Hi, we want a bagless robot vacuum that maps rooms with a lidar. It's for people in flats of about 60 m² with pets, and some buy it because of allergies, so fine dust has to stay inside. We plan 60,000 a year. It has to sell for 229 euros, which leaves about 85 euros to build one. It should do the flat on one charge and run 90 minutes on normal suction. The box will say 2 kPa, so the blower must reach that. The bin should take at least 0.5 litres.

It has to turn round between chair legs 370 mm apart, get under a sofa with a 110 mm gap, and cross door sills of 12 mm. Keep it under 3.2 kg, because people carry it upstairs. It mustn't fall down those stairs, it must notice a touch from the front or either side, and it must stop when it's picked up. Customers have to be able to clear the hair out of it without tools.

It uses our existing dock, which gives 19 V at 0.6 A through two sprung contacts. They sit 68 mm apart and touch the underside 41 mm behind the robot's front edge. The dock sends a 38 kHz infrared beacon. Eight hours on the dock should fill an empty battery. Use is indoors and dry, 5 to 40 °C. It needs to pass EN 60335-2-2, and the laser has to be class 1. How you make it and who supplies it is up to you.

The designer's answer:

**Turning between chair legs**

The 370 mm gap sets the plan shape. A square front reaches corners better, but a body 330 wide with a square nose has its corners 233 mm from the middle, so it sweeps 466 mm as it turns. I take a round body, 330 across the bumper, with both drive wheels on the middle line so that it turns on the spot. Two side brushes fetch dirt from the corners. Only their soft bristles reach past the circle.

**Getting a lidar under the sofa**

The lidar unit is 32.5 high without the motor and socket under it. Standing on a deck whose top is at 77.5, under a cap with 2 of air and 2 of wall, it would reach 114. That is over the 110 limit. I sink it through the deck instead, so it runs from 61.5 to 94 and the cap ends at 98.

The blower must then go underneath. Its spiral case is 64 across. On edge on the chassis floor, at 15.5, it would reach 79.5 and hit the deck's underside at 75.5. It therefore lies flat, with its top at 41.5, and a flat duct from 43.5 to 58.6 passes between blower and lidar.

The battery sits at the front, as a counterweight to the bin at the rear. A caster carries the nose. A small tail roller, 1.4 clear of the floor, catches the tail on sills.

**Air, dust and the bin**

The roller throws dirt back through a mouth into the bin. Air leaves the bin through a grille, a sponge and a pleated HEPA filter, then through a port just above the mouth. Both openings lie in one face, so one gasket seals them as the bin slides home. The port belongs to the filter box, so dust cannot pass round the filter into it.

A bin lifted out from the top would need a lid, a hinge and a catch in the deck. At 85 euros I let it pull out at the rear, where it needs only a doorway and a latch. The bin holds about 0.82 L inside, less 0.19 L for the filter box, so about 0.6 L.

The impeller is 56 across and turns at 18,000 rpm. Its tips run at π × 0.056 × 300 = 53 m/s, and 0.6 × 1.2 × 53² gives about 2 kPa.

**Wheels that find the floor**

Each wheel needs spring travel for sills and rugs. A vertical slide would have to guide motor and gearbox through the whole drop, on guides that stand in the dust. I make the gearbox itself a trailing arm on one 3 mm steel pin, 55 ahead of the axle. It drops 26 mm through 27°. A tension spring along the top pulls with 10 N at a lever of 46 when the wheel is up, and with 5.4 N at 36 when it is down, so a dropped wheel still presses on the floor. At full drop the arm opens a microswitch, which cuts the motors when the robot is lifted.

For drag from carpet and brushes I allow 30% of the weight: 0.3 × 27.5 N × 0.035 m / 2 = 0.14 N m per wheel. A brushed 3 W motor at 4,800 rpm gives 6 mN m. Three spur stages of 58.8:1 at 73% efficiency make that 0.26 N m and 0.3 m/s. Geared brushless motors would last longer but need a costlier three-phase driver each, and the price rules them out.

On a 12 mm sill the edge lies 26 mm ahead of the axle. Half the weight on one wheel then needs 13.7 × 0.026 = 0.36 N m, against a peak of 0.6. The moulded axle runs in a 688 and a 684 ball bearing. With the whole weight on one wheel it sees 27.5 × 5.5 / 38 = 4 MPa of bending at its flats, and the peak torque of 0.6 N m adds about 10 MPa of shear. Together that is √(4² + 3 × 10²) = 18 MPa, or 36 if the notch at the shoulder doubles it, against about 65 at acetal's yield. The bending alone reverses at each turn, and its 8 MPa with the notch compares with some 25 in fatigue.

**Brushes**

The roller works a strip about 147 wide. Its 9 W motor turns 8,400 rpm, and a spur stage with a toothed belt gives 7:1, so 1,200 rpm. At 85% efficiency that is 10.2 mN m × 7 × 0.85 = 0.06 N m, for a need of 0.05. Its tufts reach 1.2 into a hard floor.

Each side brush has a 1.5 W motor and 49:1, which gives 150 rpm and about 0.07 N m for a need of 0.04. Its shaft runs in plain nylon bores without ball bearings, again for cost.

The side brush clicks on to a slit square peg, since a screw would need a driver each time hair winds round the hub. Each half of the peg is 1.2 thick, 4.2 wide and 4.4 long to its barb, and has to give 0.2. That takes 12 N and strains the acetal by 1.9%. With the barbs' slope of 29° and friction of 0.2, about 2 × 12 × 0.85 = 20 N pulls the brush off. Two slides in the gear's mould form the barbs.

**Knocks, stairs and sills**

The bumper covers the front and both flanks and moves 3 mm. Two hooked tongues, 52° either side of the nose, press microswitches, and a knock on the nose or either flank drives at least one of them. At 0.3 m/s the robot carries 0.5 × 2.8 × 0.3² = 0.13 J. That must not go into the switches, so the tongues' shoulders meet the chassis wall first.

Four infrared sensors watch for edges. With the caster trailing, the front pair leads its contact by about 20 mm. Braking at 5 m/s² takes 9 mm, which leaves about 35 ms to react. The bumper's lower edge is at 17.5, a 35° ramp lies under the nose, and sloped cheeks beside both small rollers ride up on sills.

**Making 60,000 a year**

Nearly all the plastic is injection moulded. A tool at 25,000 euros adds about 0.42 euros a piece in its first year. Main walls are 2 mm with 0.6° of draft. The chassis and the battery door are flame-retardant PC-ABS, since they enclose the battery and the chassis carries the main board. Covers, bin and bumper are ABS, the glossy top pieces polycarbonate, gears acetal, and the loaded gearbox cases PC-ABS. Gaskets, flap and scraper are cut from sheet. Springs, charging plates and the caster's stem are formed from wire or strip.

Gears and side gearboxes are the same left and right. Only the wheel housings and wheel gearbox cases and lids are handed. Of the 85 screws, 75 tap straight into moulded plastic, without inserts.

I buy the lidar, blower, motors, battery, filter, bearings, belt, switches and sensors.

**Power and leads**

Four 18650 cells in series hold 14.4 V × 2.6 Ah = 37 Wh. On normal suction I allow 22 W for the whole robot, which gives 1.7 hours. About 0.5 A of charging current takes up to 8.4 of the dock's 11.4 W, before losses, and fills the pack in some six hours. The main board lies flat over the front half with its sockets along the edges. The wheel leads pass a slot in a wall that shuts the motors off from the electronics, and hang in loops so that the arms can swing.

**Assembly and service**

Wheel modules, side gearboxes, roller unit, duct and bin are built separately. Switches, sensors and caster go into the chassis first, then the modules, blower, duct, main board and bin. The rear band goes on, and the finished top is screwed on from below. Bumper, bottom cover, battery, side brushes, roller and guard follow.

For cleaning, the guard unclips, the roller slides off its hexagon, the side brushes pull off their pegs, and the caster's roller pulls out with its pin. The battery is behind a door with two screws.

**Check against the brief**

- 370 mm gap: met, 330.4 over the bumper's window.
- 110 mm sofa: met, 98.
- 3.2 kg: met on an estimate of 2.8 kg, to be weighed.
- 0.5 L: met by volume, about 0.6 L. Only about 0.4 L of that lies below the filter, so how full the bin gets before suction drops is to be tested.
- 90 minutes on normal suction: to be tested. The 22 W are an estimate, and give about 100 minutes with a new battery. With every motor at its rating it draws 44 W and lasts about 50 minutes.
- 2 kPa, the 60 m² flat and fine dust: to be tested. At 0.3 m/s the roller could sweep 238 m² in 90 minutes without overlap. Its housing is fixed and does not float, which may cost pick-up on deep carpet.
- 12 mm sills: to be tested. The underside is 9 above the floor and the roller's guard 6, so the ramp and cheeks have to lift the body, and it may drag on a narrow sill. From a standstill the tyre needs grip of 1.15 times its load, so it relies on its lugs and a run-up. Plain rubber grips at 0.8 to 1, and the run-up's 0.13 J is less than the 27.5 × 0.012 = 0.33 J that lifts the whole robot. Lugs that hook over the edge, or a larger wheel, have to be worked out before release, and so does the load that a dragging underside takes off the tyres.
- Stairs, and stopping when lifted: to be tested. Just after reversing, the caster still points ahead, and the front sensors lead it by only 9 mm. Braking from 0.3 m/s takes all of that, so the controller must make it creep at 0.1 m/s for the next 60 mm: 1 mm to brake, and about 80 ms to react. From 1° off dead ahead the caster, with its trail of 6, swings round within 6 × ln(tan 89.5° / tan 0.5°) = 57 mm. No sensor looks down at the rear, so the controller may back the robot up only over floor that it has just crossed. Neither limit is programmed yet.
- Touch: to be tested on the bumper, missed at the turret, where furniture between 80 and 98 high can catch unnoticed. The cap must float and press a switch when pushed, in a wider turret where it overhangs the fixed collar and its legs stay clear of the spinning lidar.
- Hair without tools: met for roller, caster and side brushes, missed at the drive wheels, which are held by screws, and at the tail roller, which the bottom cover traps. The tail roller must click in from below. A jaw in the cheeks beside it would be only 3.4 long, and at 1.2 thick, giving 0.2, it would be strained by 1.5 × 1.2 × 0.2 / 3.4² = 3%. That is too much for ABS, so a longer jaw has to be worked out. A drive wheel needs 8 beside it to come off and has 3, so I ask the buyer whether a repairer may clear it.
- Dock: met. The plates are 68 apart and 41 behind the nose, and receivers for the beacon sit behind the window.
- Eight-hour charge: met by calculation.
- Dry rooms at 5 to 40 °C: to be tested, with charging at 40 °C as the hardest case.
- EN 60335-2-2: to be tested. I expect the glow-wire test to be hardest at the battery door. Plain ABS could go on burning there, next to the cells, so the door is moulded in the chassis's PC-ABS, at a higher price. The lidar is bought as class 1.
- 85 euros: not costed. Brushed motors, plain side-brush bores, the rear bin and screws without inserts all serve it. But some 50 different mouldings, each with a tool at 25,000 euros, would take about 21 euros a robot in the first year, so parts, tools and assembly must be priced before any tool is ordered.

**Stair edges, sills, turret, tail roller, drive wheels and cost: still open**

The model that follows still has a trapped tail roller and a fixed cap without a switch. Both hold up release, because the brief demands that hair comes out without tools and that a touch is noticed. The creep and the limit on backing up are still to be programmed, and hold it up because a fall could hurt someone. The drive wheels hold it up too, unless the buyer lets a repairer clear them. Grip on sills holds it up as well, and the cost has to be settled before any tool is ordered.

design.py (build123d, millimetres) builds the pieces and their assembly, and ends with product, the parts list, where each made piece names the folder of its shop programs. Its other words: bodies: what moves as one, the first standing still; followers: pushed along until they touch; rolls: how it runs on the floor; cables: drawn only; show: about six seconds of the product at work; along: threaded on before the wire is fixed; bends: pressed aside as the other moves; limbs: a latch, tab or flap that bends as part of its piece; yearly: how many are made in a year; spec: the ratings, loads, sizes and flows of such a product. Part 1 of 4:

FILE: design.py
"""Robot vacuum cleaner with lidar. x right, y forward, z up; the origin lies on the floor between the wheels."""
import math
from build123d import *


def polar(length, angle, start=(0, 0)):
    return start[0] + length * math.cos(math.radians(angle)), start[1] + length * math.sin(math.radians(angle))


def swung(point, angle, about=(0, 0)):
    u, v = point[0] - about[0], point[1] - about[1]
    return polar(math.hypot(u, v), math.degrees(math.atan2(v, u)) + angle, about)


def both(*points):
    """Each point on the right, then its twin on the left."""
    return [(side * x, y) for x, y in points for side in (1, -1)]


def centres(mesh):
    module, pinion, wheel = mesh
    return module * (pinion + wheel) / 2


# ---------------------------------------------------------------- moulding and fastening
WALL, THIN_WALL, RIB = 2, 1.6, 1.2
DRAFT = 0.6
SLOPE = math.tan(math.radians(DRAFT))
SHUT_OFF = 2.5  # lean of the bumper's and band's ends and of the bin's notches, where the halves of a mould meet
KISS_OFF = 3  # lean of hidden notches, hooks and open channels, where steel shuts on steel
COVE, THIN_COVE, RIB_COVE = WALL / 2, THIN_WALL / 2, RIB / 2  # radius of inside corners; a free outside corner has one wall more
PRESS, RUN, GAP = 0.04, 0.2, 0.3  # interference, running play, room between mouldings
RING_PRESS = 0.08  # interference of the bearings' seats
SCREW_D, SCREW_L, PILOT, CLEAR, BOSS, BOSS_H = 2.9, 9.5, 2.3, 3.4, 6.5, 10  # tapping screw 2.9 x 9.5
SMALL_D, SMALL_L, SMALL_PILOT, SMALL_CLEAR, SMALL_BOSS = 2.2, 6.5, 1.8, 2.6, 5.4  # tapping screw 2.2 x 6.5
DOWEL_D, DOWEL_BOSS, DOWEL_PLAY = 3, 4.6, 0.1  # moulded pins that locate the modules in the floor
LONG_L, PILOT_DEPTH = 13, 8.5  # tapping screw 2.9 x 13, where it passes two walls; pilot holes
MOTOR_THREAD, MOTOR_SCREW_L, MOTOR_CLEAR = 2.5, 5, 2.8  # M2.5 x 5 face screws with a locking patch
SHAFT_FLAT, PINION_AT, PINION_STOP = 0.3, 2.4, 8.2  # flat of the motors' shafts; from a motor's face to its pinion, and to the stop beyond
PIN_D, PIN_L, PIN_PRESS, PIN_SEAT = 2, 16, 0.02, -1.5  # gear and caster pins, their interference, and their floor in the wheel's gearbox
AXLE_BEARING, STUB_BEARING = (8, 16, 5), (4, 9, 4)  # 688 and 684: bore, outside, width
LAND = 2.8  # undrafted length of a moulded seat
GEAR_SHIFT, BACKLASH = 0.3, 0.2  # in modules

# ---------------------------------------------------------------- heights
COVER_Z, COVER_TOP = 9, 10.8  # bottom cover
FLOOR_Z, FLOOR_TOP = 13.5, 15.5  # chassis floor
LEDGE_Z, LEDGE_TOP = 73.2, 75  # underside of the top shell and its front ledge
DECK_Z, DECK_TOP = 75.5, 77.5
RIM_TOP, PANEL_TOP, TURRET_TOP = 79.4, 80, 98

# ---------------------------------------------------------------- skin
PANEL_R, PANEL_EDGE = 147, 2
PANEL_GATE = (0, -55)  # on its underside
RIM_FRONT_R, RIM_REAR_R, LEDGE_R = 150.5, 153.2, 159
FLANGE_R, FLANGE_TOP, SHOULDER_Z, SHOULDER_EDGE = 153.5, 79, 77, 1.6  # sloping top of bumper and rear band
BUMPER_R, BAND_R, SKIN = 165, 161, 2.2
BUMPER_END, BAND_END, END_SLANT = -9, -20, 27  # y of their slanted ends at the flange's inner edge
TURRET, TURRET_R, TURRET_EDGE = (0, 18), 37.5, 2
TURRET_SKIRT_Z, COLLAR_TOP, TURRET_HOLE_R = 92.5, 82.5, 31
LEG_ANGLES, LEG_D = (30, 150, 270), 6
TURRET_LEGS = [polar(34.1, a, TURRET) for a in LEG_ANGLES]
ISLAND, ISLAND_L, ISLAND_W, ISLAND_TOP, ISLAND_RIM = (0, 90), 51, 26, 80.8, 2.2
ISLAND_GATE = (0, ISLAND[1] + 6)  # on its underside
ISLAND_SPIGOT_D, ISLAND_SPIGOT_H = 18.8, 1  # collars round the deck's button holes, which locate the island
BUTTON_D, BUTTON_PITCH, BUTTON_TOP, BUTTON_TRAVEL = 16, 25, 80.6, 0.25
BUTTONS = [(-BUTTON_PITCH / 2, ISLAND[1]), (BUTTON_PITCH / 2, ISLAND[1])]
LAMP, LAMP_D = (0, ISLAND[1] - 5), 3
WINDOW_Z, WINDOW_H = 53.5, 14  # infrared window of the bumper
WINDOW_R, WINDOW_T, WINDOW_ARC = 163.7, 1.5, 106  # it stands a little proud
GRILLE_Y, GRILLE_Z, GRILLE_SLOT = (-107, -73), [37.8 + 4.4 * k for k in range(5)], 3.2
DOORWAY_Y = -135  # where the rear band meets the bin
GLIDE_X, GLIDE_Y, GLIDE_Z = 40, 2, LEDGE_TOP + 0.1  # ribs under the flange, at the nose and the ends, on which the bumper glides

# ---------------------------------------------------------------- chassis
TRAVEL = 3  # of the bumper
NOSE = (0, -TRAVEL)  # centre of the walls that the bumper closes on
FRONT_R, FRONT_WALL, FRONT_END = 157.4, 2.6, -24
FLOOR_R, REAR_RIM_TOP, BAY_END = 158.5, 33, -131
COVER_R, COVER_FLAT_R = 151, 147.5
RAMP_CENTRE, RAMP_ANGLE = (0, -15), 35  # one cone under chassis and cover lifts the nose over sills up to 17
COVER_PILOT, COVER_PILOT_D, COVER_GATE = (0, 32), 5, (0, 20)  # pin under the chassis that centres the cover, and the boss that the cover is fed through
FRONT_POSTS, REAR_POSTS = both((76, 121), (92, 69.5)), both((137, -56), (96, -112))
POST_TOP, POST_D, POST_BORE = 64, 11, 7.6
COVER_SCREWS, DOOR_SCREWS = both((52, 119), (92, 32), (100, -88)), both((44, 98))
STRIP_R, STRIP_Z, STRIP_SEAT, STRIP_TOP = FRONT_R + TRAVEL + 0.1, 17.5, 19.3, 20.5
STRIP_SCREWS, LUG_D, LUG_TOP = both(*[polar(160.9, 90 - a) for a in (18, 42, 66)]), 4.6, STRIP_TOP + 8
TONGUE_ANGLE, TONGUE_R, TONGUE_FRONT, TONGUE_NECK, TONGUE_HOOK = 52, 151.8, -8, 3, 10  # the strip's two hooked tongues: heading, tip, and edges along the wall
TONGUE_STROKE, TONGUE_SLIP = polar(TRAVEL, TONGUE_ANGLE)  # how far a tongue goes in, and along the wall
LEAF_AT, LEAF_T, LEAF_W, LEAF_FOOT = (0, 143.5, 40), 0.3, 6, 10  # bumper spring
LEAF_REACH, LEAF_BEND_R, LEAF_NECK, LEAF_ROOT, LEAF_ARM, LEAF_ANGLE, LEAF_FREE = 9.7, 1.8, 2, 7, 35, 3.2, 10
CELL_BLOCK, CELL_Y, CELL_Z, PAD_T = (69, 38, 38), 88.5, 12.8, 3  # four 18650 cells, two by two, on a foam pad
WELL_X, WELL_Y, WELL_TOP = 37, 19.6, CELL_Z + CELL_BLOCK[2]  # inside of the battery well
NICHE_X, NICHE_Y, PACK_SOCKET = (5, 29), 55, (17, 66.3, 44)  # room for the battery's plug and the loop of its lead, and the mouth of its socket
PLATES, PLATE_W, PLATE_T, PLATE_R, PLATE_TAB, PLATE_FOLD = both((34, 124)), 16, 0.5, 0.5, 6, 3  # charging plates
PLATE_BLADE, PLATE_BLADE_H, PEDESTAL = 2.8, 10, 21.4  # their blades for 2.8 x 0.5 push-on terminals (DIN 46244), and their seats under the chassis
SPEAKER, SPEAKER_D, SPEAKER_H = (116, -73), 28, 5
CLIFFS = [(side * x, y, 90 - side * (90 - a)) for x, y, a in ((28.2, 142.3, -11), (125, 71.5, 180)) for side in (1, -1)]  # x, y, direction of the ear; the front pair leads the caster's roller by 20
CLIFF_W, CLIFF_D, CLIFF_EAR, CLIFF_SEAT = 14, 6, 10.5, 21.5
DOCK_EYES, WALL_EYE, EYE_R, EYE_Z, EYE_W = (-16, 16), -50, 156.1, 55, 12  # headings from straight ahead
SWITCH_PITCH, SWITCH_HOLE, SWITCH_T, SWITCH_PRESSED = 6.5, 2, 5.8, 5.95  # 13 x 6 lever microswitch
SWITCH_HALF, SWITCH_HINGE, SWITCH_REACH, SWITCH_LIFT = 6.4, (-5.4, 5.3), 10.8, 12.5
SWITCH_SKEW = 3  # each switch stands askew, so that only its lever's tip is pressed and its hinge is never the stop
SWITCH_STANDOFF = swung((SWITCH_HINGE[0] + SWITCH_REACH, SWITCH_PRESSED), SWITCH_SKEW)[1]  # from its holes to the face that has pressed it
SWITCH_BARB_Z, HOOK_Y = FLOOR_TOP + SWITCH_T + 0.1, (0.8, 3.4)

# ---------------------------------------------------------------- drive wheels
TRACK, WHEEL_R, WHEEL_W, RIM_R, TREAD, LUGS = 229, 35, 15, 30.5, 2, 20
ARM_X = 123  # inner face of the gearbox; its sizes run forward, up and outward from the axle
WHEEL_MESHES = [(0.8, 12, 46), (0.7, 12, 46), (0.5, 12, 48)]  # module and teeth, from the axle to the motor
WHEEL_LINES = [-7, 22, 70]  # direction from each shaft to the next
ARM_2 = polar(centres(WHEEL_MESHES[0]), WHEEL_LINES[0])
ARM_1 = polar(centres(WHEEL_MESHES[1]), WHEEL_LINES[1], ARM_2)
ARM_MOTOR = polar(centres(WHEEL_MESHES[2]), WHEEL_LINES[2], ARM_1)
ARM_ROOMS = [19.9, 17.5, 13.3, 11.4]  # radius of the room round each shaft
ARM_WALL, ARM_SPLIT, ARM_INSIDE, ARM_T = 1.8, 8, 13, 15
PIVOT, PIVOT_D, PIVOT_L, BARREL_D, BARREL_END, DROP = (55, -10), 3, 40, 8, -18.6, 27
PIVOT_Y, PIVOT_Z = PIVOT[0], WHEEL_R + PIVOT[1]
STOP_LUG = swung((-26, FLOOR_TOP + SMALL_BOSS / 2 - WHEEL_R), -DROP, PIVOT)  # lands on the floor at full drop
ARM_SCREWS = [STOP_LUG, (24, 19.5), (44, -15)]
FINGER_L, FINGER_R = 7.1, 1.2  # presses the drop switch
SPRING_D, SPRING_WIRE, SPRING_COILS, SPRING_FREE = 7, 0.7, 36, 38
SPRING_X, SPRING_Y, SPRING_Z = 130, (-31, PIVOT_Y - 5), DECK_Z - SPRING_D / 2 - 0.7  # it pulls high over the pivot, so that a dropped wheel still presses on the floor
BAY_X, BAY_Y, BAY_TOP = (104, 139.2), (-38.5, 63), DECK_Z - GAP - WALL  # inside of the wheel housing, 3 clear of the tyre
HOUSING_SCREWS, HOUSING_DOWELS = [(110, -45.5), (134, -45.5), (97, 59)], [(122, -43), (106, 67)]
FENCE_X, FENCE_Y, FENCE_T, FENCE_NOTCH = 81, (18.3, 66.2), 2.6, (58.8, 62.8)  # outside of the wall that shuts the motor's window off from the electronics, and its slot for the leads
MOTOR_WINDOW = [(21.5, FLOOR_TOP), (48.5, FLOOR_TOP), (48.5, 38), (60.3, 46, 4), (60.3, 67.5, 6), (21.5, 67.5, 6)]  # y, z
GEAR_BOSS, GEAR_PLAY, GEAR_BORE_L = 0.5, 0.15, 7.5  # thrust boss, play and running length of the compound gears
WHEEL_GEAR_W, WHEEL_PINION_W, PINION_W = 4, 6.2, 5
AXLE_END, AXLE_FLATS = -11, 6
MOTOR_370 = (24.4, 30.8, 2, 6.2, 8.5, 8)  # can, length, shaft, boss, screws from the axis, shaft's length

# ---------------------------------------------------------------- side brushes
BRUSH_X, BRUSH_Y = 90, 95
BRUSH_REACH, TUFT_TIP_W = 71, 13.5
BRUSH_POSE = {1: 74.5, -1: 100}
BRUSH_Z, BRUSH_RAKE, BRUSH_ARM_R, BRUSH_ARM_D = 7.6, 18, 18, 4.6  # the sockets slope down to this height at their mouths
BRUSH_HUB_R, BRUSH_HUB_Z, BRUSH_HUB_TOP, BRUSH_WELL_R, FELT_T = 11, 5.1, 12, 21, 1.5
TUFT_D, TUFT_ROOT_R, BRUSH_SQUARE, BRUSH_WEB = 2.6, 10, 4.2, (7.8, 9)
PEG_TIP, PEG_SLIT, PEG_BARB = 6, 1.8, 0.25  # the slit peg that the brush clicks on to, and pulls off by hand
SIDE_MESHES = [(0.5, 12, 48), (0.5, 12, 42), (0.5, 12, 42)]  # from the brush to the motor
SIDE_SHAFTS = [(sum(centres(m) for m in SIDE_MESHES[:k]), 0) for k in range(4)]
SIDE_HEADING = {1: 215, -1: -35}
SIDE_SCREWS, SIDE_ROOM_R, SIDE_BASE, SIDE_INSIDE = [(58, 0), (0, 17.6), (0, -17.6)], 13.1, 1.8, 14.1
SIDE_GEAR_W, SIDE_PINION_W, SIDE_JOURNAL, SIDE_STUB, SIDE_BUSH = 3, 4.5, 6, 4, 10
MOTOR_500 = (32, 19.5, 2, 6.2, 8.5, 8)

# ---------------------------------------------------------------- roller
ROLLER_Y, ROLLER_R, ROLLER_HALF, CORE_R, CORE_BORE = -24, 19, 75, 11, 16
BLADE_L, BLADE_T, BLADE_FOOT, BLADE_RIB, BLADE_TOP, BLADE_SKEW, BLADE_X = 70, 1.5, 9, 12, ROLLER_R + 0.3, 5.5, 38.5  # the blades wipe a hard floor
BRISTLE_D, BRISTLE_FOOT, BRISTLE_RIB, BRISTLE_TOP = 2, 9, 13, ROLLER_R + 1.2  # the tufts stand in blind holes of raised ribs, and bend on a hard floor
BRISTLE_PITCH, BRISTLE_COUNT, BRISTLE_SKEW, BRISTLE_ROWS = 5, 14, 3, {90: 4, -90: 6.5}  # angle and first x of each row; one fills the gaps of the other
PLUG_L, HEX_AF, HEX_DEPTH, HEX_LEAD = 7, 6.8, 5, 1
TUNNEL_X, TUNNEL_HALF, TUNNEL_TOP = (-83, 77.5), 21, 40  # inside of the roller housing
BULKHEAD_Y, BULKHEAD_X, BULKHEAD_TOP = ROLLER_Y - TUNNEL_HALF - WALL, 52, 64.5
MOUTH_X, MOUTH_Z = 40, (23, 37.5)
ROLLER_SCREWS, ROLLER_DOWELS = both((40, 2.5), (74, -51.5)), both((62.5, -49))
CAP_X, CAP_SQUARE, CAP_L = -75.6, 12, 10.4  # end cap
GUARD_Z, GUARD_WINDOW, CLIP_X, CLIP_W, CLIP_TOP, CLIP_Y, BARB, BARB_RISE = 6, 17.2, 62, 12, 23, 6, 1, 0.6
SCRAPER_L, SCRAPER_W, SCRAPER_T = 150, 12.4, 1
DRIVE_X = TUNNEL_X[1] + WALL  # inner face of the drive case; its sizes run forward, up and outward from the roller's axis
DRIVE_MESH, BELT_PITCH, BELT_W, BELT_TEETH, PULLEYS, BELT_SPAN = (0.6, 12, 42), 2, 6, 55, (32, 16), 30.57  # GT2-6-110
DRIVE_LINES = [71, -7]
COUNTER = polar(BELT_SPAN, DRIVE_LINES[0])
DRIVE_MOTOR = polar(centres(DRIVE_MESH), DRIVE_LINES[1], COUNTER)
DRIVE_ROOMS, DRIVE_INSIDE, BELT_AT = [11.6, 13.7, 13.8], 16.5, 11.4
DRIVE_SCREWS = [(-7.9, 30.4), (32.8, 9.2), (19.8, 45.4)]  # the first two also hold the case to the housing
COUNTER_PIN = (3, 18)
COUNTER_LAND = 4  # the counter gear's bore bears from here on, under the pull of belt and pinion
MOTOR_385 = (27.7, 37.8, 2.3, 10, 8, 12)

# ---------------------------------------------------------------- air and bin
BLOWER, IMPELLER_D, BLOWER_Z, BLOWER_TOP, INLET_D = (-23.5, 31.5), 56, 26, 41.5, 26  # 53 m/s at the tips give 2 kPa
VOLUTE, VOLUTE_R = (-22.5, 32.3), 32
OUTLET, OUTLET_D = (-66, 22), 22
BLOWER_MOUNTS, MOUNT_H = [polar(39, 20, VOLUTE), polar(39, -40, VOLUTE), (-62, 48)], 4
MOUNT_HOLE, SLEEVE_D, SLEEVE_FLANGE = 6, 4, 0.5  # grommets on flanged sleeves
DUCT_Z, DUCT_TOP, SPOUT_X, EXHAUST_Z, SUCTION_R = 43.5, 57, 41, 34.4, INLET_D / 2 + 5
EXHAUST_PATH = [(OUTLET, 14.5), ((-68, 9), 14.5), ((-84, -20), 16), ((-84.5, -46.5), 15.3), ((-112, -73), 16), ((-145, -106), 26)]  # middle and half width; it flares and deepens toward the grille
DUCT_SCREWS = [(-48.5, 4.5), (14.5, 25), (-107.5, -103.5)]
PORT_X, PORT_Z, GASKET_T = 38, (46, 56), 3
BEAD_OFF, BEAD_W, BEAD_H = 1, 1.2, 1.4  # narrow beads round mouth and port; only they press into the bin's gasket, by 1
BIN_FRONT, BIN_X, BIN_CORNER, BIN_R, BIN_Z, BIN_RIM, BIN_TOP = -49.8, 85, 25, 160.4, 15.6, 70.8, 72.8
FILTER_X, FILTER_Y, FILTER_Z, FILTER_T, SPONGE_T = 53, (-109.5, -65.5), 43.5, 12, 4  # the filter, and the underside of its box
TAPE_T, TAPE_W, TAPE_GAP, DOVETAIL_X = 2, 5, 1.4, 42.5  # foam tape round filter and box, the gap that it seals, and the box's nose
GRIP, GRIP_DEPTH = (0, -63.5), 6  # close behind the nose, so that the box lifts without jamming
PULL_W, PULL_T, PULL_L, PULL_BARB = 14, 1.4, 14, 0.5  # the filter's two pull tabs, which also hold the grille
SIEVE_T, SIEVE_SLOT, SIEVE_PITCH, SIEVE_SLOTS = 1.4, 2.6, 4, 24  # the grille that keeps hair off the sponge
SHAFT_X, SHAFT_Y, LATCH_TRAVEL, HOOK_X, HOOK_TOP, THUMB_Z = 13, -146.6, 2.6, 6, 75.2, 52  # latch
LATCH_SPRING_Y, LATCH_SPRING_D, LATCH_WIRE, LATCH_COILS, LATCH_FREE = -154, 6, 0.5, 14, 42
LATCH_LEGS, LATCH_SEAT = LATCH_SPRING_D / 2 + 0.4, 0.6  # its legs beside the spring, and the ribs under them
FLAP_T, FLAP_Z = 0.5, (20.5, 43)

# ---------------------------------------------------------------- caster, lidar and boards
CASTER, CASTER_WELL_R, CASTER_WELL_TOP, CASTER_BOSS = (0, 127.6), 17.5, 29, (28.1, 37)
CASTER_R, CASTER_W, TRAIL, FORK_R, FORK_Z, FORK_SKIRT_Z, STEM_D = 10, 12, 6, 16.5, 23, 16.5, 4
RUNNER_Z, CHEEK_T, JAW_BARB = 3.5, 2.9, 0.24  # the cheeks beside both small rollers are ramps down to this height; the jaws that hold the caster's pin
TAIL_Y, TAIL_Z, TAIL_R, TAIL_STUB = -132, 7.4, 6, (3, 2)  # the tail roller clears the floor, and takes the tail on sills and hard starts
HUB_RELIEF = (3.2, 0.5)  # reach and depth of the recess in the fork's cheeks, which clears the gate mark on the roller's hub
CLIP_GROOVE, CLIP_T = 3.2, 0.6  # DIN 6799 3.2
LIDAR_Z, LIDAR_SEAT, LIDAR_BELT_Z, LIDAR_EYE_Z, LIDAR_TOP = 61.5, 66, 69.5, 87.5, 94
LIDAR_R, LIDAR_PULLEYS, LIDAR_SPAN, LIDAR_HEADING = 30, (28, 4), 48, 35
LIDAR_MOTOR = polar(LIDAR_SPAN, LIDAR_HEADING, TURRET)
LIDAR_SCREWS = [polar(40, LIDAR_HEADING + 45 + 90 * k, TURRET) for k in range(4)]
LIDAR_BEARING = (20, 32, 7)
BOARD_T = 1.6
BOARD_X, BOARD_Y, BOARD_CORNER, BOARD_Z = 68, (63, 134), 8, 56
BOARD_SCREWS, BOARD_HOLES, BOARD_RESTS = both((60, 108), (29, 72.5)), (3.2, 3.2, 2.7, 2.7), both((12, 119.5))
PLUG_PITCH = {"XH": 2.5, "PH": 2, "ZH": 1.5}  # JST series
SOCKETS = {  # x, y, direction of the row of pins, series, ways; no lead fits a socket near its own
    "battery": (-14, 69, 0, "XH", 7), "dock": (-26, 129.5, 0, "XH", 2), "blower": (-44, 67.5, 0, "XH", 4), "roller": (44, 67.5, 0, "XH", 2),
    "lidar": (18, 67.5, 0, "ZH", 6), "buttons": (20, 129.5, 0, "PH", 5), "speaker": (63.5, 98, 90, "ZH", 2), "eyes": (63.5, 120, 90, "ZH", 5),
    "left wheel": (-63.5, 74, 90, "PH", 7), "right wheel": (63.5, 74, 90, "PH", 7), "left brush": (-63.5, 88.5, 90, "PH", 2), "right brush": (63.5, 88.5, 90, "PH", 2),
    "left sensors": (-44, 129.5, 0, "PH", 6), "right sensors": (44, 129.5, 0, "PH", 6)}
KEY_BOARD_X, KEY_BOARD_Y, KEY_BOARD_TOP, KEY_H = 30, (-11, 15), 68.5, 4.3  # about the island's middle
KEY_BOARD_SCREWS, KEY_BOARD_HOLES, KEY_SOCKET = both((26, ISLAND[1])), (3.2, 3.2), (0, ISLAND[1] + 11.5)


# ================================================================ sketches and features
def block(x0, x1, y0, y1, r=0):
    with BuildSketch() as shape:
        with Locations(((x0 + x1) / 2, (y0 + y1) / 2)):
            RectangleRounded(abs(x1 - x0), abs(y1 - y0), r) if r else Rectangle(abs(x1 - x0), abs(y1 - y0))
    return shape.sketch


def discs(d, *at):
    with BuildSketch() as shape:
        with Locations(*(at or [(0, 0)])):
            Circle(d / 2)
    return shape.sketch


def ring(outer_r, inner_r, at=(0, 0)):
    return discs(2 * outer_r, at) - discs(2 * inner_r, at)


def slot(length, width, at=(0, 0)):
    with BuildSketch() as shape:
        with Locations(at):
            SlotOverall(length, width)
    return shape.sketch


def hexagon(flats):
    with BuildSketch() as shape:
        RegularPolygon(flats / 2, 6, major_radius=False)
    return shape.sketch


def outline(*corners):
    """A polygon through (x, y), or (x, y, radius) where the corner is rounded."""
    points = [c[:2] for c in corners]
    clockwise = sum(a[0] * b[1] - b[0] * a[1] for a, b in zip(points, points[1:] + points[:1])) < 0
    with BuildSketch() as shape:
        Polygon(*(points[::-1] if clockwise else points), align=None)
        for x, y, r in (c for c in corners if len(c) == 3):
            fillet(shape.vertices().sort_by_distance((x, y, 0))[0], r)
    return shape.sketch


def hull(*circles):
    """The taut outline round circles (centre, radius), listed anticlockwise."""
    pairs = list(zip(circles, circles[1:] + circles[:1]))
    normals = [math.degrees(math.atan2(b[1] - a[1], b[0] - a[0]) - math.acos((ra - rb) / math.dist(a, b))) for (a, ra), (b, rb) in pairs]
    edges = []
    for ((a, ra), (b, rb)), before, after in zip(pairs, normals[-1:] + normals, normals):
        edges.append(Edge.make_three_point_arc(*(polar(ra, t, a) for t in (before, before + (after - before) % 360 / 2, after))))
        edges.append(Edge.make_line(polar(ra, after, a), polar(rb, after, b)))
    return Sketch([Face(Wire(edges))])


def link(a, b, width):
    return hull((a, width / 2), (b, width / 2))


def eased(sketch, r):
    """The sketch with its sharp corners rounded."""
    def corners(face):
        edges = face.outer_wire().order_edges()
        return [face.vertices().sort_by_distance(a @ 1)[0] for a, b in zip(edges, edges[1:] + edges[:1]) if (a % 1).get_angle(b % 0) > 1]
    return Sketch([face.fillet_2d(r, corners(face)) for face in sketch.faces()])


def teeth(module, count, shift):
    """Involute teeth of 20 degrees; one points along +x."""
    pressure = math.radians(20)
    pitch_r = module * count / 2
    base, tip, root = pitch_r * math.cos(pressure), pitch_r + module * (1 + shift), pitch_r - module * (1.25 - shift)
    involute = lambda r: math.tan(a := math.acos(min(base / r, 1))) - a
    half = lambda r: math.degrees((math.pi / 2 + 2 * shift * math.tan(pressure) - BACKLASH / 2) / count + involute(pitch_r) - involute(r))
    foot = base if base > root + module / 5 else root
    flank, edges = [foot, (foot + tip) / 2, tip], []
    for middle in (360 * k / count for k in range(count)):
        rise, fall = [polar(r, middle - half(r)) for r in flank], [polar(r, middle + half(r)) for r in flank[::-1]]
        gap = [fall[2], polar(root, middle + 180 / count), polar(foot, middle + 360 / count - half(foot))]
        edges += [Edge.make_three_point_arc(*rise), Edge.make_line(rise[2], fall[0]), Edge.make_three_point_arc(*fall)]
        edges.append(Edge.make_three_point_arc(*gap) if foot > root else Edge.make_line(gap[0], gap[2]))
    return Sketch([Face(Wire(edges))])


def pinion_teeth(mesh):
    return teeth(mesh[0], mesh[1], GEAR_SHIFT)


def wheel_teeth(mesh):
    return teeth(mesh[0], mesh[2], -GEAR_SHIFT)


def pulley_teeth(count):
    """GT2 grooves; one lies on +x."""
    pitch_r = count * BELT_PITCH / (2 * math.pi)
    r, half, edges = pitch_r - 0.254, math.degrees(0.7 / pitch_r), []
    for middle in (360 * k / count for k in range(count)):
        edges.append(Edge.make_three_point_arc(polar(r, middle - half), polar(r - 0.74, middle), polar(r, middle + half)))
        edges.append(Edge.make_line(polar(r, middle + half), polar(r, middle + 360 / count - half)))
    return Sketch([Face(Wire(edges))])


def prism(sketch, z0, z1, draft=DRAFT, on=Plane.XY):
    """The sketch drawn from z0 to z1, its sides leaning in toward z1."""
    solids = []
    for face in sketch.faces():
        solid = Solid.extrude(Pos(0, 0, z0) * face, (0, 0, z1 - z0))
        if draft:
            sides = [f for f in solid.faces() if abs(f.normal_at().Z) < 0.5]
            solid = solid.draft(sides, Plane((0, 0, z0), z_dir=(0, 0, z1 - z0)), draft)
        solids.append(on.location * solid)
    return solids


def dished(sketch, z0, z1, r, draft=DRAFT):
    """That prism with its edge at z1 rounded: the room over a floor, or the wall round it."""
    return [solid.fillet(r, level(solid, z1)) for solid in prism(sketch, z0, z1, draft)]


def scooped(room, mouth, r):
    """The room with all its corners rounded, except those of its mouth at that height."""
    return room.fillet(r, room.edges() - level(room, mouth))


def rooted(walls, z, way=1, r=COVE):
    """Walls that stand on a floor at z (way 1) or hang from it (-1), with their roots rounded; their narrow ends stay square."""
    solids = []
    for wall in walls:
        box = wall.bounding_box()
        floor = prism(block(box.min.X - 2 * r, box.max.X + 2 * r, box.min.Y - 2 * r, box.max.Y + 2 * r), z - way * r, z, 0)[0]
        joined = (floor + wall).solid()
        roots = level(joined, z).filter_by(lambda e: e.length > 2 * WALL and box.min.X - r < (e @ 0.5).X < box.max.X + r and box.min.Y - r < (e @ 0.5).Y < box.max.Y + r)
        solids += (joined.fillet(r, roots) - floor).solids()
    return solids


def lathed(section, at=(0, 0)):
    """The section (radius, z) revolved about the upright through at."""
    return [Pos(*at) * Rot(0, 0, -90) * Solid.revolve(Plane.XZ * face, 360, Axis.Z) for face in section.faces()]


def pad(sketch, z0, z1, draft=DRAFT, on=Plane.XY):
    add(prism(sketch, z0, z1, draft, on))


def pocket(sketch, z0, z1, draft=DRAFT, on=Plane.XY):
    add(prism(sketch, z0, z1, draft, on), mode=Mode.SUBTRACT)


def pierce(sketch, z0, z1, on=Plane.XY):
    pocket(sketch, z0, z1, 0, on)


def trim(sketch, z0, z1, draft=DRAFT, on=Plane.XY):
    add(prism(sketch, z0, z1, draft, on), mode=Mode.INTERSECT)


def web(section, x0, x1, root, way=1):
    """A plate of the section (y, z) that is x0 to x1 thick at the height of its root, and thinner upward (way 1) or downward (-1)."""
    return prism(section, min(x0, x1) - 1, max(x0, x1) + 1, 0, Plane.YZ)[0] & prism(block(x0, x1, -200, 200), root, root + 30 * way)[0]


def bearing_seat(size, floor, mouth):
    """A straight land that grips the outer ring, a tapered lead-in above it, and a step that clears the inner ring."""
    way, r = math.copysign(1, mouth - floor), (size[1] - RING_PRESS) / 2
    section = outline((0, floor - 0.4 * way), (r - 1.3, floor - 0.4 * way), (r - 1.1, floor), (r, floor), (r, floor + LAND * way), (r + 0.15, mouth), (0, mouth))
    add(lathed(section), mode=Mode.SUBTRACT)


def dowels(places, roots):
    """Locating pins under a module, each on a low boss that is tied to its wall."""
    pad(Sketch([link(at, root, DOWEL_BOSS).face() for at, root in zip(places, roots)]), FLOOR_TOP, FLOOR_TOP + WALL, 0)
    pad(discs(DOWEL_D, *places), FLOOR_TOP, FLOOR_Z + 0.8, 0)
    pad(discs(DOWEL_D, *places), FLOOR_Z + 0.8, FLOOR_Z + RUN, 35)


def dowel_holes(first, second):
    """A hole, and a slot that points at it."""
    line = math.degrees(math.atan2(second[1] - first[1], second[0] - first[0]))
    return discs(DOWEL_D + DOWEL_PLAY, first) + link(polar(GAP, line, second), polar(-GAP, line, second), DOWEL_D + DOWEL_PLAY)


def pinion_stop(at, root, end):
    """A tube beyond a motor's pinion, which keeps it on its shaft."""
    pad(discs(5.6, at), root, end)
    pocket(discs(3.2, at), end, root)


def shaft_section(d):
    """A motor's shaft with its flat, which faces +x."""
    return discs(d) & block(-d, d / 2 - SHAFT_FLAT, -d, d)


def placed(sketch, places):
    """Copies of the sketch at each (x, y, angle)."""
    return Sketch([Pos(x, y) * Rot(0, 0, a) * f for x, y, a in places for f in sketch.faces()])


def twinned(sketch):
    return sketch + sketch.mirror(Plane.YZ).rotate(Axis.Z, 0)


def level(part, z):
    """The edges that lie at height z."""
    return part.edges().filter_by(lambda e: abs(e.bounding_box().min.Z - z) < 1e-3 and abs(e.bounding_box().max.Z - z) < 1e-3)


# ================================================================ skin
def slanted_zone(end_y, way):
    """All that lies ahead of (way 1) or behind (way -1) the slanted ends at end_y."""
    y = lambda x: end_y - (x - FLANGE_R) * math.tan(math.radians(END_SLANT))
    return outline((-180, y(180)), (-120, y(120)), (120, y(120)), (180, y(180)), (180, way * 180), (-180, way * 180))


def between_ends(end_y, way, bottom):
    """That zone as a solid, which reaches further at the bottom."""
    reach = (FLANGE_TOP - bottom) * math.tan(math.radians(SHUT_OFF)) / math.cos(math.radians(END_SLANT))
    return prism(slanted_zone(end_y - way * reach, way), bottom, PANEL_TOP, SHUT_OFF)[0]


def skin_section(radius, bottom):
    """Upright wall and sloping top flange of the bumper and of the rear band."""
    lean = (SHOULDER_Z - bottom) * SLOPE
    return outline((radius, bottom), (radius - lean, SHOULDER_Z, SHOULDER_EDGE), (FLANGE_R + 0.3, FLANGE_TOP), (FLANGE_R, FLANGE_TOP - 0.3),
                   (FLANGE_R, FLANGE_TOP - WALL), (radius - SKIN - lean, SHOULDER_Z - THIN_WALL, COVE), (radius - SKIN, bottom))


def make_top_panel():
    with BuildPart() as panel:
        add(lathed(outline((0, DECK_TOP), (PANEL_R, DECK_TOP), (PANEL_R, PANEL_TOP, PANEL_EDGE), (0, PANEL_TOP))))
        pierce(discs(2 * (TURRET_R + GAP), TURRET) + slot(ISLAND_L + GAP, ISLAND_W + GAP, ISLAND), DECK_TOP, PANEL_TOP)
    return panel.part


def shell_outline(inset=0):
    return discs(2 * (RIM_FRONT_R - inset)) + (discs(2 * (RIM_REAR_R - inset)) & slanted_zone(BAND_END - inset, -1))


def make_top_shell():
    room_r, bore_r, lean = RIM_FRONT_R - WALL, TURRET_R - THIN_WALL, (COLLAR_TOP - DECK_TOP) * SLOPE
    collar = outline((TURRET_R + 0.8, DECK_TOP - 1), (TURRET_R + 0.8, DECK_TOP), (TURRET_R, DECK_TOP, THIN_COVE / 2), (TURRET_R - lean, COLLAR_TOP), (bore_r + lean, COLLAR_TOP),
                     (bore_r, DECK_TOP, THIN_COVE), (bore_r - WALL, DECK_TOP), (bore_r - WALL, DECK_TOP - 1))
    with BuildPart() as shell:
        pad(shell_outline(), LEDGE_Z, RIM_TOP)
        chamfer(level(shell, RIM_TOP), 0.4)
        pad(discs(2 * LEDGE_R, NOSE) & slanted_zone(BAND_END + 2 * GAP, 1), LEDGE_Z, LEDGE_TOP, 0)  # closes the gap behind the bumper
        fillet(level(shell, LEDGE_TOP).filter_by(lambda e: abs((e @ 0.5).Y - RIM_FRONT_R) < GAP), RIB_COVE)  # small, to clear the bumper's glides
        add(dished(discs(2 * room_r), LEDGE_Z, DECK_Z, COVE, 0), mode=Mode.SUBTRACT)
        pocket(shell_outline(WALL) & slanted_zone(BAND_END - WALL, -1), LEDGE_Z, DECK_Z, 0)
        ribs = [block(x - RIB / 2, x + RIB / 2, -160, 160) for x in (-100, -50, 50, 100)] + [block(-160, 160, y - RIB / 2, y + RIB / 2) for y in (-120, -80, -43, 69, 118)]
        wide_rim = ring(RIM_REAR_R - WALL, room_r + 0.8) & slanted_zone(BAND_END - WALL, -1)
        pocket(wide_rim - discs(2 * BOSS, *REAR_POSTS) - ribs, DECK_Z, DECK_TOP - GAP, 0)  # cored between the ribs
        pierce(discs(2 * (PANEL_R + GAP)), DECK_TOP, RIM_TOP)
        pad((ribs[0] + ribs[1:]) & shell_outline(WALL / 2), DECK_Z, LEDGE_Z, 0)
        pad(motor_fences((FENCE_T - RIB) / 2), DECK_Z, LEDGE_Z, 0)  # they close on the fences
        pad(discs(ISLAND_SPIGOT_D, *BUTTONS), DECK_TOP, DECK_TOP + ISLAND_SPIGOT_H, 10)
        notches = placed(block(TURRET_HOLE_R, TURRET_R + 1, -LEG_D / 2 - RUN, LEG_D / 2 + RUN), [(*TURRET, a) for a in LEG_ANGLES])
        add(lathed(collar, TURRET)[0] - prism(notches, DECK_TOP - 1, COLLAR_TOP, -DRAFT))
        for places, seat in ((FRONT_POSTS + REAR_POSTS, POST_TOP), (LIDAR_SCREWS, LIDAR_SEAT), (KEY_BOARD_SCREWS, KEY_BOARD_TOP)):
            add(rooted(prism(discs(BOSS, *places), DECK_Z, seat), DECK_Z, -1, THIN_COVE))
            pocket(discs(PILOT + 0.1, *places), seat, max(seat + PILOT_DEPTH, DECK_Z))
        pierce(discs(2 * TURRET_HOLE_R, TURRET) + discs(BUTTON_D + 2 * GAP, *BUTTONS) + discs(LAMP_D + 1.5, LAMP), DECK_Z, DECK_TOP + ISLAND_SPIGOT_H)
        pierce(discs(SMALL_CLEAR, *TURRET_LEGS), DECK_Z, DECK_TOP)
        pierce(discs(8, PANEL_GATE) + discs(5, ISLAND_GATE), DECK_TOP - 0.6, DECK_TOP)  # clears the gate marks of panel and island
    return shell.part


def grille_slots():
    length = (GRILLE_Y[1] - GRILLE_Y[0] - THIN_WALL) / 2
    return Sketch([slot(length, GRILLE_SLOT, (y, z)).face() for y in (GRILLE_Y[0] + length / 2, GRILLE_Y[1] - length / 2) for z in GRILLE_Z])


def band_throat(z):
    """Under the flange the band's gussets and ears lean inward to this radius."""
    return FLANGE_R - (FLANGE_TOP - WALL - z) * math.tan(math.radians(KISS_OFF))


def within_band():
    return lathed(outline((0, FLOOR_Z), (band_throat(FLOOR_Z), FLOOR_Z), (FLANGE_R, FLANGE_TOP - WALL), (FLANGE_R, PANEL_TOP), (0, PANEL_TOP)))[0]


def doorway():
    """Its jambs open outward."""
    x = lambda y: BIN_X + 1.3 + (DOORWAY_Y - y) * math.tan(math.radians(KISS_OFF))
    return prism(outline((x(-180), -180), (x(-120), -120), (-x(-120), -120), (-x(-180), -180)), FLOOR_Z, LEDGE_Z)[0]


def make_rear_band():
    ears = [(0, 0, math.degrees(math.atan2(y, x))) for x, y in REAR_POSTS]
    with BuildPart() as band:
        add(lathed(skin_section(BAND_R, FLOOR_Z)))
        add(between_ends(BAND_END, -1, FLOOR_Z), mode=Mode.INTERSECT)
        add(doorway(), mode=Mode.SUBTRACT)  # for the bin
        lugs = prism(discs(BOSS + WALL, *REAR_POSTS) + placed(block(150, FLANGE_R, -WALL, WALL), ears), POST_TOP, POST_TOP - WALL, 0)
        gussets = prism(placed(block(FLANGE_R - WALL, BAND_R - THIN_WALL, -1, 1), ears), SHOULDER_Z + 0.1, POST_TOP - WALL)
        add([lug & within_band() for lug in lugs] + [gusset - within_band() for gusset in gussets])
        pad(placed(block(RIM_REAR_R - 1.4, FLANGE_R + 2, -0.8, 0.8), ears), POST_TOP - WALL, LEDGE_Z - GAP)
        pierce(discs(CLEAR, *REAR_POSTS), POST_TOP - WALL, POST_TOP)
        pierce(grille_slots(), -BAND_R, BAND_R, Plane.YZ)  # exhaust at the left, loudspeaker at the right
    return band.part


def eye_place(heading):
    return (*polar(EYE_R, 90 + heading, NOSE), heading)


def window_recess():
    return ring(BUMPER_R + 30, WINDOW_R) & block(-(x := polar(WINDOW_R + WINDOW_T, 90 - WINDOW_ARC / 2)[0] + GAP), x, 0, 200)


def eye_holes():
    """Openings behind the bumper's window, seen from behind (x, z)."""
    spots = [polar(BUMPER_R - WALL, 90 + heading, NOSE)[0] for heading in (*DOCK_EYES, WALL_EYE)]
    return Sketch([block(x - 5, x + 5, WINDOW_Z + 3, WINDOW_Z + WINDOW_H - 3, 1.5).face() for x in spots])


def strip_lugs():
    return Sketch([link(at, polar(BUMPER_R - LUG_D / 2 - 0.4, math.degrees(math.atan2(at[1], at[0]))), LUG_D).face() for at in STRIP_SCREWS])


def make_bumper():
    under_flange = lathed(outline((FLANGE_R + 0.5, LEDGE_Z), (BUMPER_R - WALL, LEDGE_Z), (BUMPER_R - WALL, SHOULDER_Z - 1), (FLANGE_R + 0.5, FLANGE_TOP - 1)))[0]
    glides = prism(twinned(block(GLIDE_X - 1, GLIDE_X + 1, GLIDE_Z, FLANGE_TOP)), -BUMPER_R, -140, DRAFT, Plane.XZ) + prism(twinned(block(150, BUMPER_R, GLIDE_Y - 1, GLIDE_Y + 1)), FLANGE_TOP, GLIDE_Z)
    with BuildPart() as bumper:
        add(lathed(skin_section(BUMPER_R, STRIP_TOP)))
        add(between_ends(BUMPER_END, 1, STRIP_TOP), mode=Mode.INTERSECT)
        add([glide & under_flange for glide in glides])
        pad(strip_lugs(), LUG_TOP, STRIP_TOP)
        pocket(discs(SMALL_PILOT, *STRIP_SCREWS), STRIP_TOP, STRIP_TOP + SMALL_L - 0.5, 0)
        pierce(window_recess(), WINDOW_Z - 0.1, WINDOW_Z + WINDOW_H + 0.1)
        pierce(eye_holes(), 0, -BUMPER_R, Plane.XZ)
    return bumper.part


def make_bumper_window():
    with BuildPart() as window:
        wedge = outline((0, 0), polar(400, 90 - WINDOW_ARC / 2), polar(400, 90 + WINDOW_ARC / 2))
        pad(ring(WINDOW_R + WINDOW_T, WINDOW_R) & wedge, 0, WINDOW_H, 0)
    return window.part


def at_tongues(sketch):
    """The sketch's y runs outward through the right tongue, and its x rearward along the wall."""
    return twinned(placed(sketch, [(*NOSE, -TONGUE_ANGLE)]))


def tongue_band(rear, tip, root):
    """From the tongue's front edge, which lies square across the robot, to the rear edge given."""
    front = lambda y: (TONGUE_FRONT + (y - TONGUE_R) / math.tan(math.radians(TONGUE_ANGLE)), y)
    return outline(front(tip), (rear, tip), (rear, root), front(root))


def tongues():
    """Each forks round the rear jamb of its notch. The spring seats hook and front edge; a knock on either flank
    turns the bumper about the far tongue, and drives the near one in on its switch until its shoulder meets the jamb."""
    jaw = ring(FRONT_R + TONGUE_STROKE, FRONT_R - FRONT_WALL) & block(TONGUE_NECK, 2 * TONGUE_HOOK, 0, BUMPER_R)
    return at_tongues(tongue_band(TONGUE_HOOK, TONGUE_R, STRIP_R + 1) - jaw)


def tongue_notches():
    return prism(at_tongues(tongue_band(TONGUE_NECK + TONGUE_SLIP + GAP, TONGUE_R - GAP, STRIP_R)), STRIP_TOP + RUN, FLOOR_Z, -KISS_OFF)


def make_bumper_strip():
    with BuildPart() as strip:
        add(lathed(outline((0, STRIP_Z), (BUMPER_R - 1.2, STRIP_Z), (BUMPER_R, STRIP_Z + 1.2), (BUMPER_R, STRIP_TOP), (0, STRIP_TOP))))
        pierce(discs(2 * STRIP_R, NOSE) - tongues() - strip_lugs(), STRIP_Z, STRIP_TOP)
        trim(slanted_zone(BUMPER_END - TRAVEL, 1), STRIP_Z, STRIP_TOP, 0)
        pierce(Sketch([link(at, polar(FRONT_R, math.degrees(math.atan2(at[1], at[0]))), LUG_D + RUN).face() for at in STRIP_SCREWS]), STRIP_Z, STRIP_SEAT)  # the heads lie sunk
        pierce(discs(SMALL_CLEAR, *STRIP_SCREWS), STRIP_Z, STRIP_TOP)
    return strip.part


def make_bumper_spring():
    r, t = LEAF_BEND_R, LEAF_T
    face, top = LEAF_REACH + r, -r - LEAF_NECK
    arm = lambda side, y: (side * polar(LEAF_ARM, LEAF_ANGLE, (LEAF_ROOT, y))[0], polar(LEAF_ARM, LEAF_ANGLE, (LEAF_ROOT, y))[1])
    with BuildPart() as spring:
        foot = outline((-LEAF_FOOT / 2, 0), (face, 0, r), (face, top), (face + t, top), (face + t, t, r + t), (-LEAF_FOOT / 2, t))
        pad(foot, -LEAF_FOOT / 2, LEAF_FOOT / 2, 0, Plane.YZ)
        pad(outline(arm(-1, face), (-LEAF_ROOT, face, 2 * r + t), (LEAF_ROOT, face, 2 * r + t), arm(1, face),
                    arm(1, face + t), (LEAF_ROOT, face + t, 2 * r), (-LEAF_ROOT, face + t, 2 * r), arm(-1, face + t)), top, top - LEAF_W, 0)
        pierce(discs(SMALL_CLEAR), 0, t)
    return spring.part


def make_turret_cap():
    under = TURRET_TOP - WALL
    legs = [(x - TURRET[0], y - TURRET[1]) for x, y in TURRET_LEGS]
    with BuildPart() as cap:
        add(lathed(outline((0, TURRET_TOP), (TURRET_R - 0.1, TURRET_TOP, TURRET_EDGE), (TURRET_R, TURRET_SKIRT_Z),
                           (TURRET_R - THIN_WALL, TURRET_SKIRT_Z), (TURRET_R - THIN_WALL - 0.1, under), (0, under))))
        pad(discs(LEG_D, *legs), under, DECK_TOP)
        pierce(discs(SMALL_PILOT + 0.05, *legs), DECK_TOP, DECK_TOP + SMALL_L)
    return cap.part


def make_island():
    holes = [(x, 0) for x, _ in BUTTONS]
    with BuildPart() as island:
        pad(slot(ISLAND_L, ISLAND_W), DECK_TOP, ISLAND_TOP)
        fillet(level(island, ISLAND_TOP), 1.2)
        pocket(slot(ISLAND_L - 2 * ISLAND_RIM, ISLAND_W - 2 * ISLAND_RIM), ISLAND_TOP, PANEL_TOP + 0.2, 45)  # sunk field inside the raised rim
        pocket(discs(ISLAND_SPIGOT_D + DOWEL_PLAY, *holes), DECK_TOP, DECK_TOP + ISLAND_SPIGOT_H + RUN, 10)
        pierce(discs(BUTTON_D + 2 * RUN, *holes) + discs(LAMP_D, (0, LAMP[1] - ISLAND[1])), DECK_TOP, ISLAND_TOP)
    return island.part


def make_button():
    r, shoulder, flange = BUTTON_D / 2, DECK_Z - GAP, DECK_Z - GAP - 1  # it lies on its switch, with play under the deck
    with BuildPart() as button:
        add(lathed(outline((0, BUTTON_TOP - 0.3), (r - 0.9, BUTTON_TOP), (r - 0.45, BUTTON_TOP), (r - 0.05, BUTTON_TOP - 0.4), (r, shoulder), (r + 1.3, shoulder), (r + 1.3, flange),
                           (r - 1.3, flange), (r - 1.4, BUTTON_TOP - 1.8), (0, BUTTON_TOP - 1.8))))
        pad(discs(2.6), BUTTON_TOP - 1.8, KEY_BOARD_TOP + KEY_H)  # stem on the switch
    return button.part


def make_light_pipe():
    with BuildPart() as pipe:
        pad(discs(LAMP_D - 0.06), DECK_TOP, PANEL_TOP + 0.2, 0)
        chamfer(level(pipe, PANEL_TOP + 0.2), 0.3)
        pad(discs(LAMP_D + GAP), DECK_TOP, KEY_BOARD_TOP + 1.5)
    return pipe.part


# ================================================================ chassis and underside
def on_side_drive(side, point):
    return swung((side * BRUSH_X + point[0], BRUSH_Y + point[1]), SIDE_HEADING[side], (side * BRUSH_X, BRUSH_Y))


BUMPER_SWITCHES = [(*polar(TONGUE_R - TONGUE_STROKE - SWITCH_STANDOFF, 90 - side * TONGUE_ANGLE, NOSE), SWITCH_SKEW - side * TONGUE_ANGLE) for side in (1, -1)]
DROP_SWITCHES = [(side * TRACK / 2, PIVOT_Y + FINGER_R + SWITCH_STANDOFF, 180 + SWITCH_SKEW) for side in (1, -1)]
CLIFF_SCREWS = [polar(CLIFF_EAR, a, (x, y)) for x, y, a in CLIFFS]
SIDE_DRIVE_SCREWS = [on_side_drive(side, p) for side in (1, -1) for p in SIDE_SCREWS]

SPEAKER_HOLES = [SPEAKER] + [polar(r, 360 * k / n, SPEAKER) for r, n in ((4.5, 6), (9, 12)) for k in range(n)]
PLATE_PLACES = [(x, y, 0 if x > 0 else 180) for x, y in PLATES]  # the blades stand outboard
BATTERY_LEAD = (PACK_SOCKET[0], NICHE_Y + 3)


def wheel_opening():
    (x0, x1), y0 = BAY_X, BAY_Y[0]
    return twinned(outline((x0, y0, 3), (ARM_X + 2, y0, 3), (ARM_X + 2, -23.5), (x1, -23.5, 3), (x1, 52, 6), (ARM_X - 1, 52, 2), (ARM_X - 1, 38), (x0, 38, 3)))


def motor_fences(inset=0):
    (y0, y1), end = FENCE_Y, BAY_X[0] - WALL - GAP - inset
    room = lambda t, x: outline((x, y0 + t), (x, y1 - t), (FENCE_X + t, y1 - t, 3.5 - t), (FENCE_X + t, y0 + t, 6 - t))
    return twinned(room(inset, end) - room(FENCE_T - inset, end + 1))


def nose_ramp(lift=0):
    """All that lies under the nose's ramp, which passes through the front of the cover's rim."""
    r = lambda z: COVER_R + NOSE[1] - RAMP_CENTRE[1] + (z - FLOOR_Z - lift) / math.tan(math.radians(RAMP_ANGLE))
    return lathed(outline((r(0), 0), (2 * BUMPER_R, 0), (2 * BUMPER_R, LUG_TOP), (r(LUG_TOP), LUG_TOP)), RAMP_CENTRE)[0]


def pedestals(grow=0):
    half = PEDESTAL / 2 + grow
    return placed(block(-half, half, -half, half, 2.6 + grow), PLATE_PLACES)


def plate_slots():
    inner = PLATE_W / 2 - PLATE_T - GAP
    tab, blade = (block(-wide / 2 - RUN, wide / 2 + RUN, inner, inner + 1.2) for wide in (PLATE_TAB, PLATE_BLADE))
    return placed(placed(tab, [(0, 0, 0), (0, 0, 180)]) + placed(blade, [(0, 0, -90)]), PLATE_PLACES)


def cliff_windows(play):
    return placed(block(-CLIFF_W / 2 - play, CLIFF_W / 2 + play, -CLIFF_D / 2 - play, CLIFF_D / 2 + play, 1), CLIFFS)


def end_cap_way(inset=0):
    """Where the roller's end cap passes while the roller is drawn off its drive."""
    return block(CAP_X - CAP_L - HEX_DEPTH - 1 + inset, TUNNEL_X[0] + 1 - 5 * inset, ROLLER_Y - CAP_SQUARE / 2 - GAP + inset, ROLLER_Y + CAP_SQUARE / 2 + GAP - inset)


def battery_well(grow=0):
    niche = block(NICHE_X[0] - grow, NICHE_X[1] + grow, NICHE_Y - grow, CELL_Y, 3 + grow)
    return block(-WELL_X - grow, WELL_X + grow, CELL_Y - WELL_Y - grow, CELL_Y + WELL_Y + grow, 3 + grow) + niche


def bin_outline(inset=0):
    front, side, cut = BIN_FRONT - inset, BIN_X - inset, BIN_CORNER - inset * (2 - math.sqrt(2))
    r = 6 - inset
    return outline((side - cut, front, r), (side, front - cut, r), (side, -180), (-side, -180), (-side, front - cut, r), (cut - side, front, r)) & discs(2 * (BIN_R - inset))


def slim_posts():
    """Cored posts that take a screw from above: places, and the height of their seat."""
    return [(BOARD_SCREWS[:2], BOARD_Z), (DUCT_SCREWS, DUCT_TOP - WALL)]


def switch_windows():
    """The floor is open under the barbs that hold the microswitches."""
    windows = placed(twinned(block(SWITCH_HALF - 1.3, SWITCH_HALF + RUN / 2, HOOK_Y[0] - RUN, HOOK_Y[1] + RUN)), BUMPER_SWITCHES + DROP_SWITCHES)
    return prism(windows, SWITCH_BARB_Z, FLOOR_Z, -KISS_OFF)


def switch_hooks():
    """Each leans in toward its switch, and widens toward its root."""
    tip, top = SWITCH_HALF - 0.55, SWITCH_BARB_Z + 1.5
    ramp = twinned(outline((tip - 0.1, SWITCH_BARB_Z + 0.2), (tip + 1, top + 0.1), (tip - 0.1, top + 0.1)))
    posts = prism(twinned(block(tip + 0.15, SWITCH_HALF + RIB, *HOOK_Y)), top, FLOOR_TOP, -KISS_OFF)
    return [Pos(x, y) * Rot(0, 0, a) * (post - prism(ramp, -5, 5, 0, Plane.XZ)) for x, y, a in BUMPER_SWITCHES + DROP_SWITCHES for post in posts]


def tail_seats(grow=0):
    """The slots that the tail roller's stubs drop into."""
    x, y = CASTER_W / 2 + TAIL_STUB[1] + 2 * GAP + grow, (TAIL_STUB[0] + RUN) / 2 + grow
    return block(-x, x, TAIL_Y - y, TAIL_Y + y)


def front_room():
    """Inside the front wall, over the floor and the back of the nose's ramp."""
    room = (prism(discs(2 * (FRONT_R - FRONT_WALL), NOSE), FLOOR_TOP, LEDGE_Z, -DRAFT)[0] - nose_ramp(2.4)).solid()
    return room.fillet(COVE, room.edges().filter_by(lambda e: e.bounding_box().max.Z < LUG_TOP))


def rear_rim(side):
    """From the front wall's end to the bin's bay."""
    inner, lean, sunk = FLOOR_R - SKIN, (REAR_RIM_TOP - FLOOR_TOP) * SLOPE, FLOOR_TOP - 1
    section = outline((FLOOR_R, FLOOR_TOP), (FLOOR_R - lean, REAR_RIM_TOP), (inner + lean, REAR_RIM_TOP), (inner, FLOOR_TOP, COVE),
                      (inner - WALL, FLOOR_TOP), (inner - WALL, sunk), (inner, sunk), (inner + 1, FLOOR_TOP))
    return lathed(section)[0] & prism(block(side * (BIN_X + 2), side * 180, -180, FRONT_END + 1), sunk, LEDGE_Z)[0]


def well_solids(grow, foot):
    """The rooms for battery and caster, or with grow the walls round them."""
    wells = [(eased(battery_well(grow), WALL), WELL_TOP), (discs(2 * (CASTER_WELL_R + grow), CASTER), CASTER_WELL_TOP)]
    return [solid for sketch, top in wells for solid in dished(sketch, foot, top + grow, COVE + grow)]
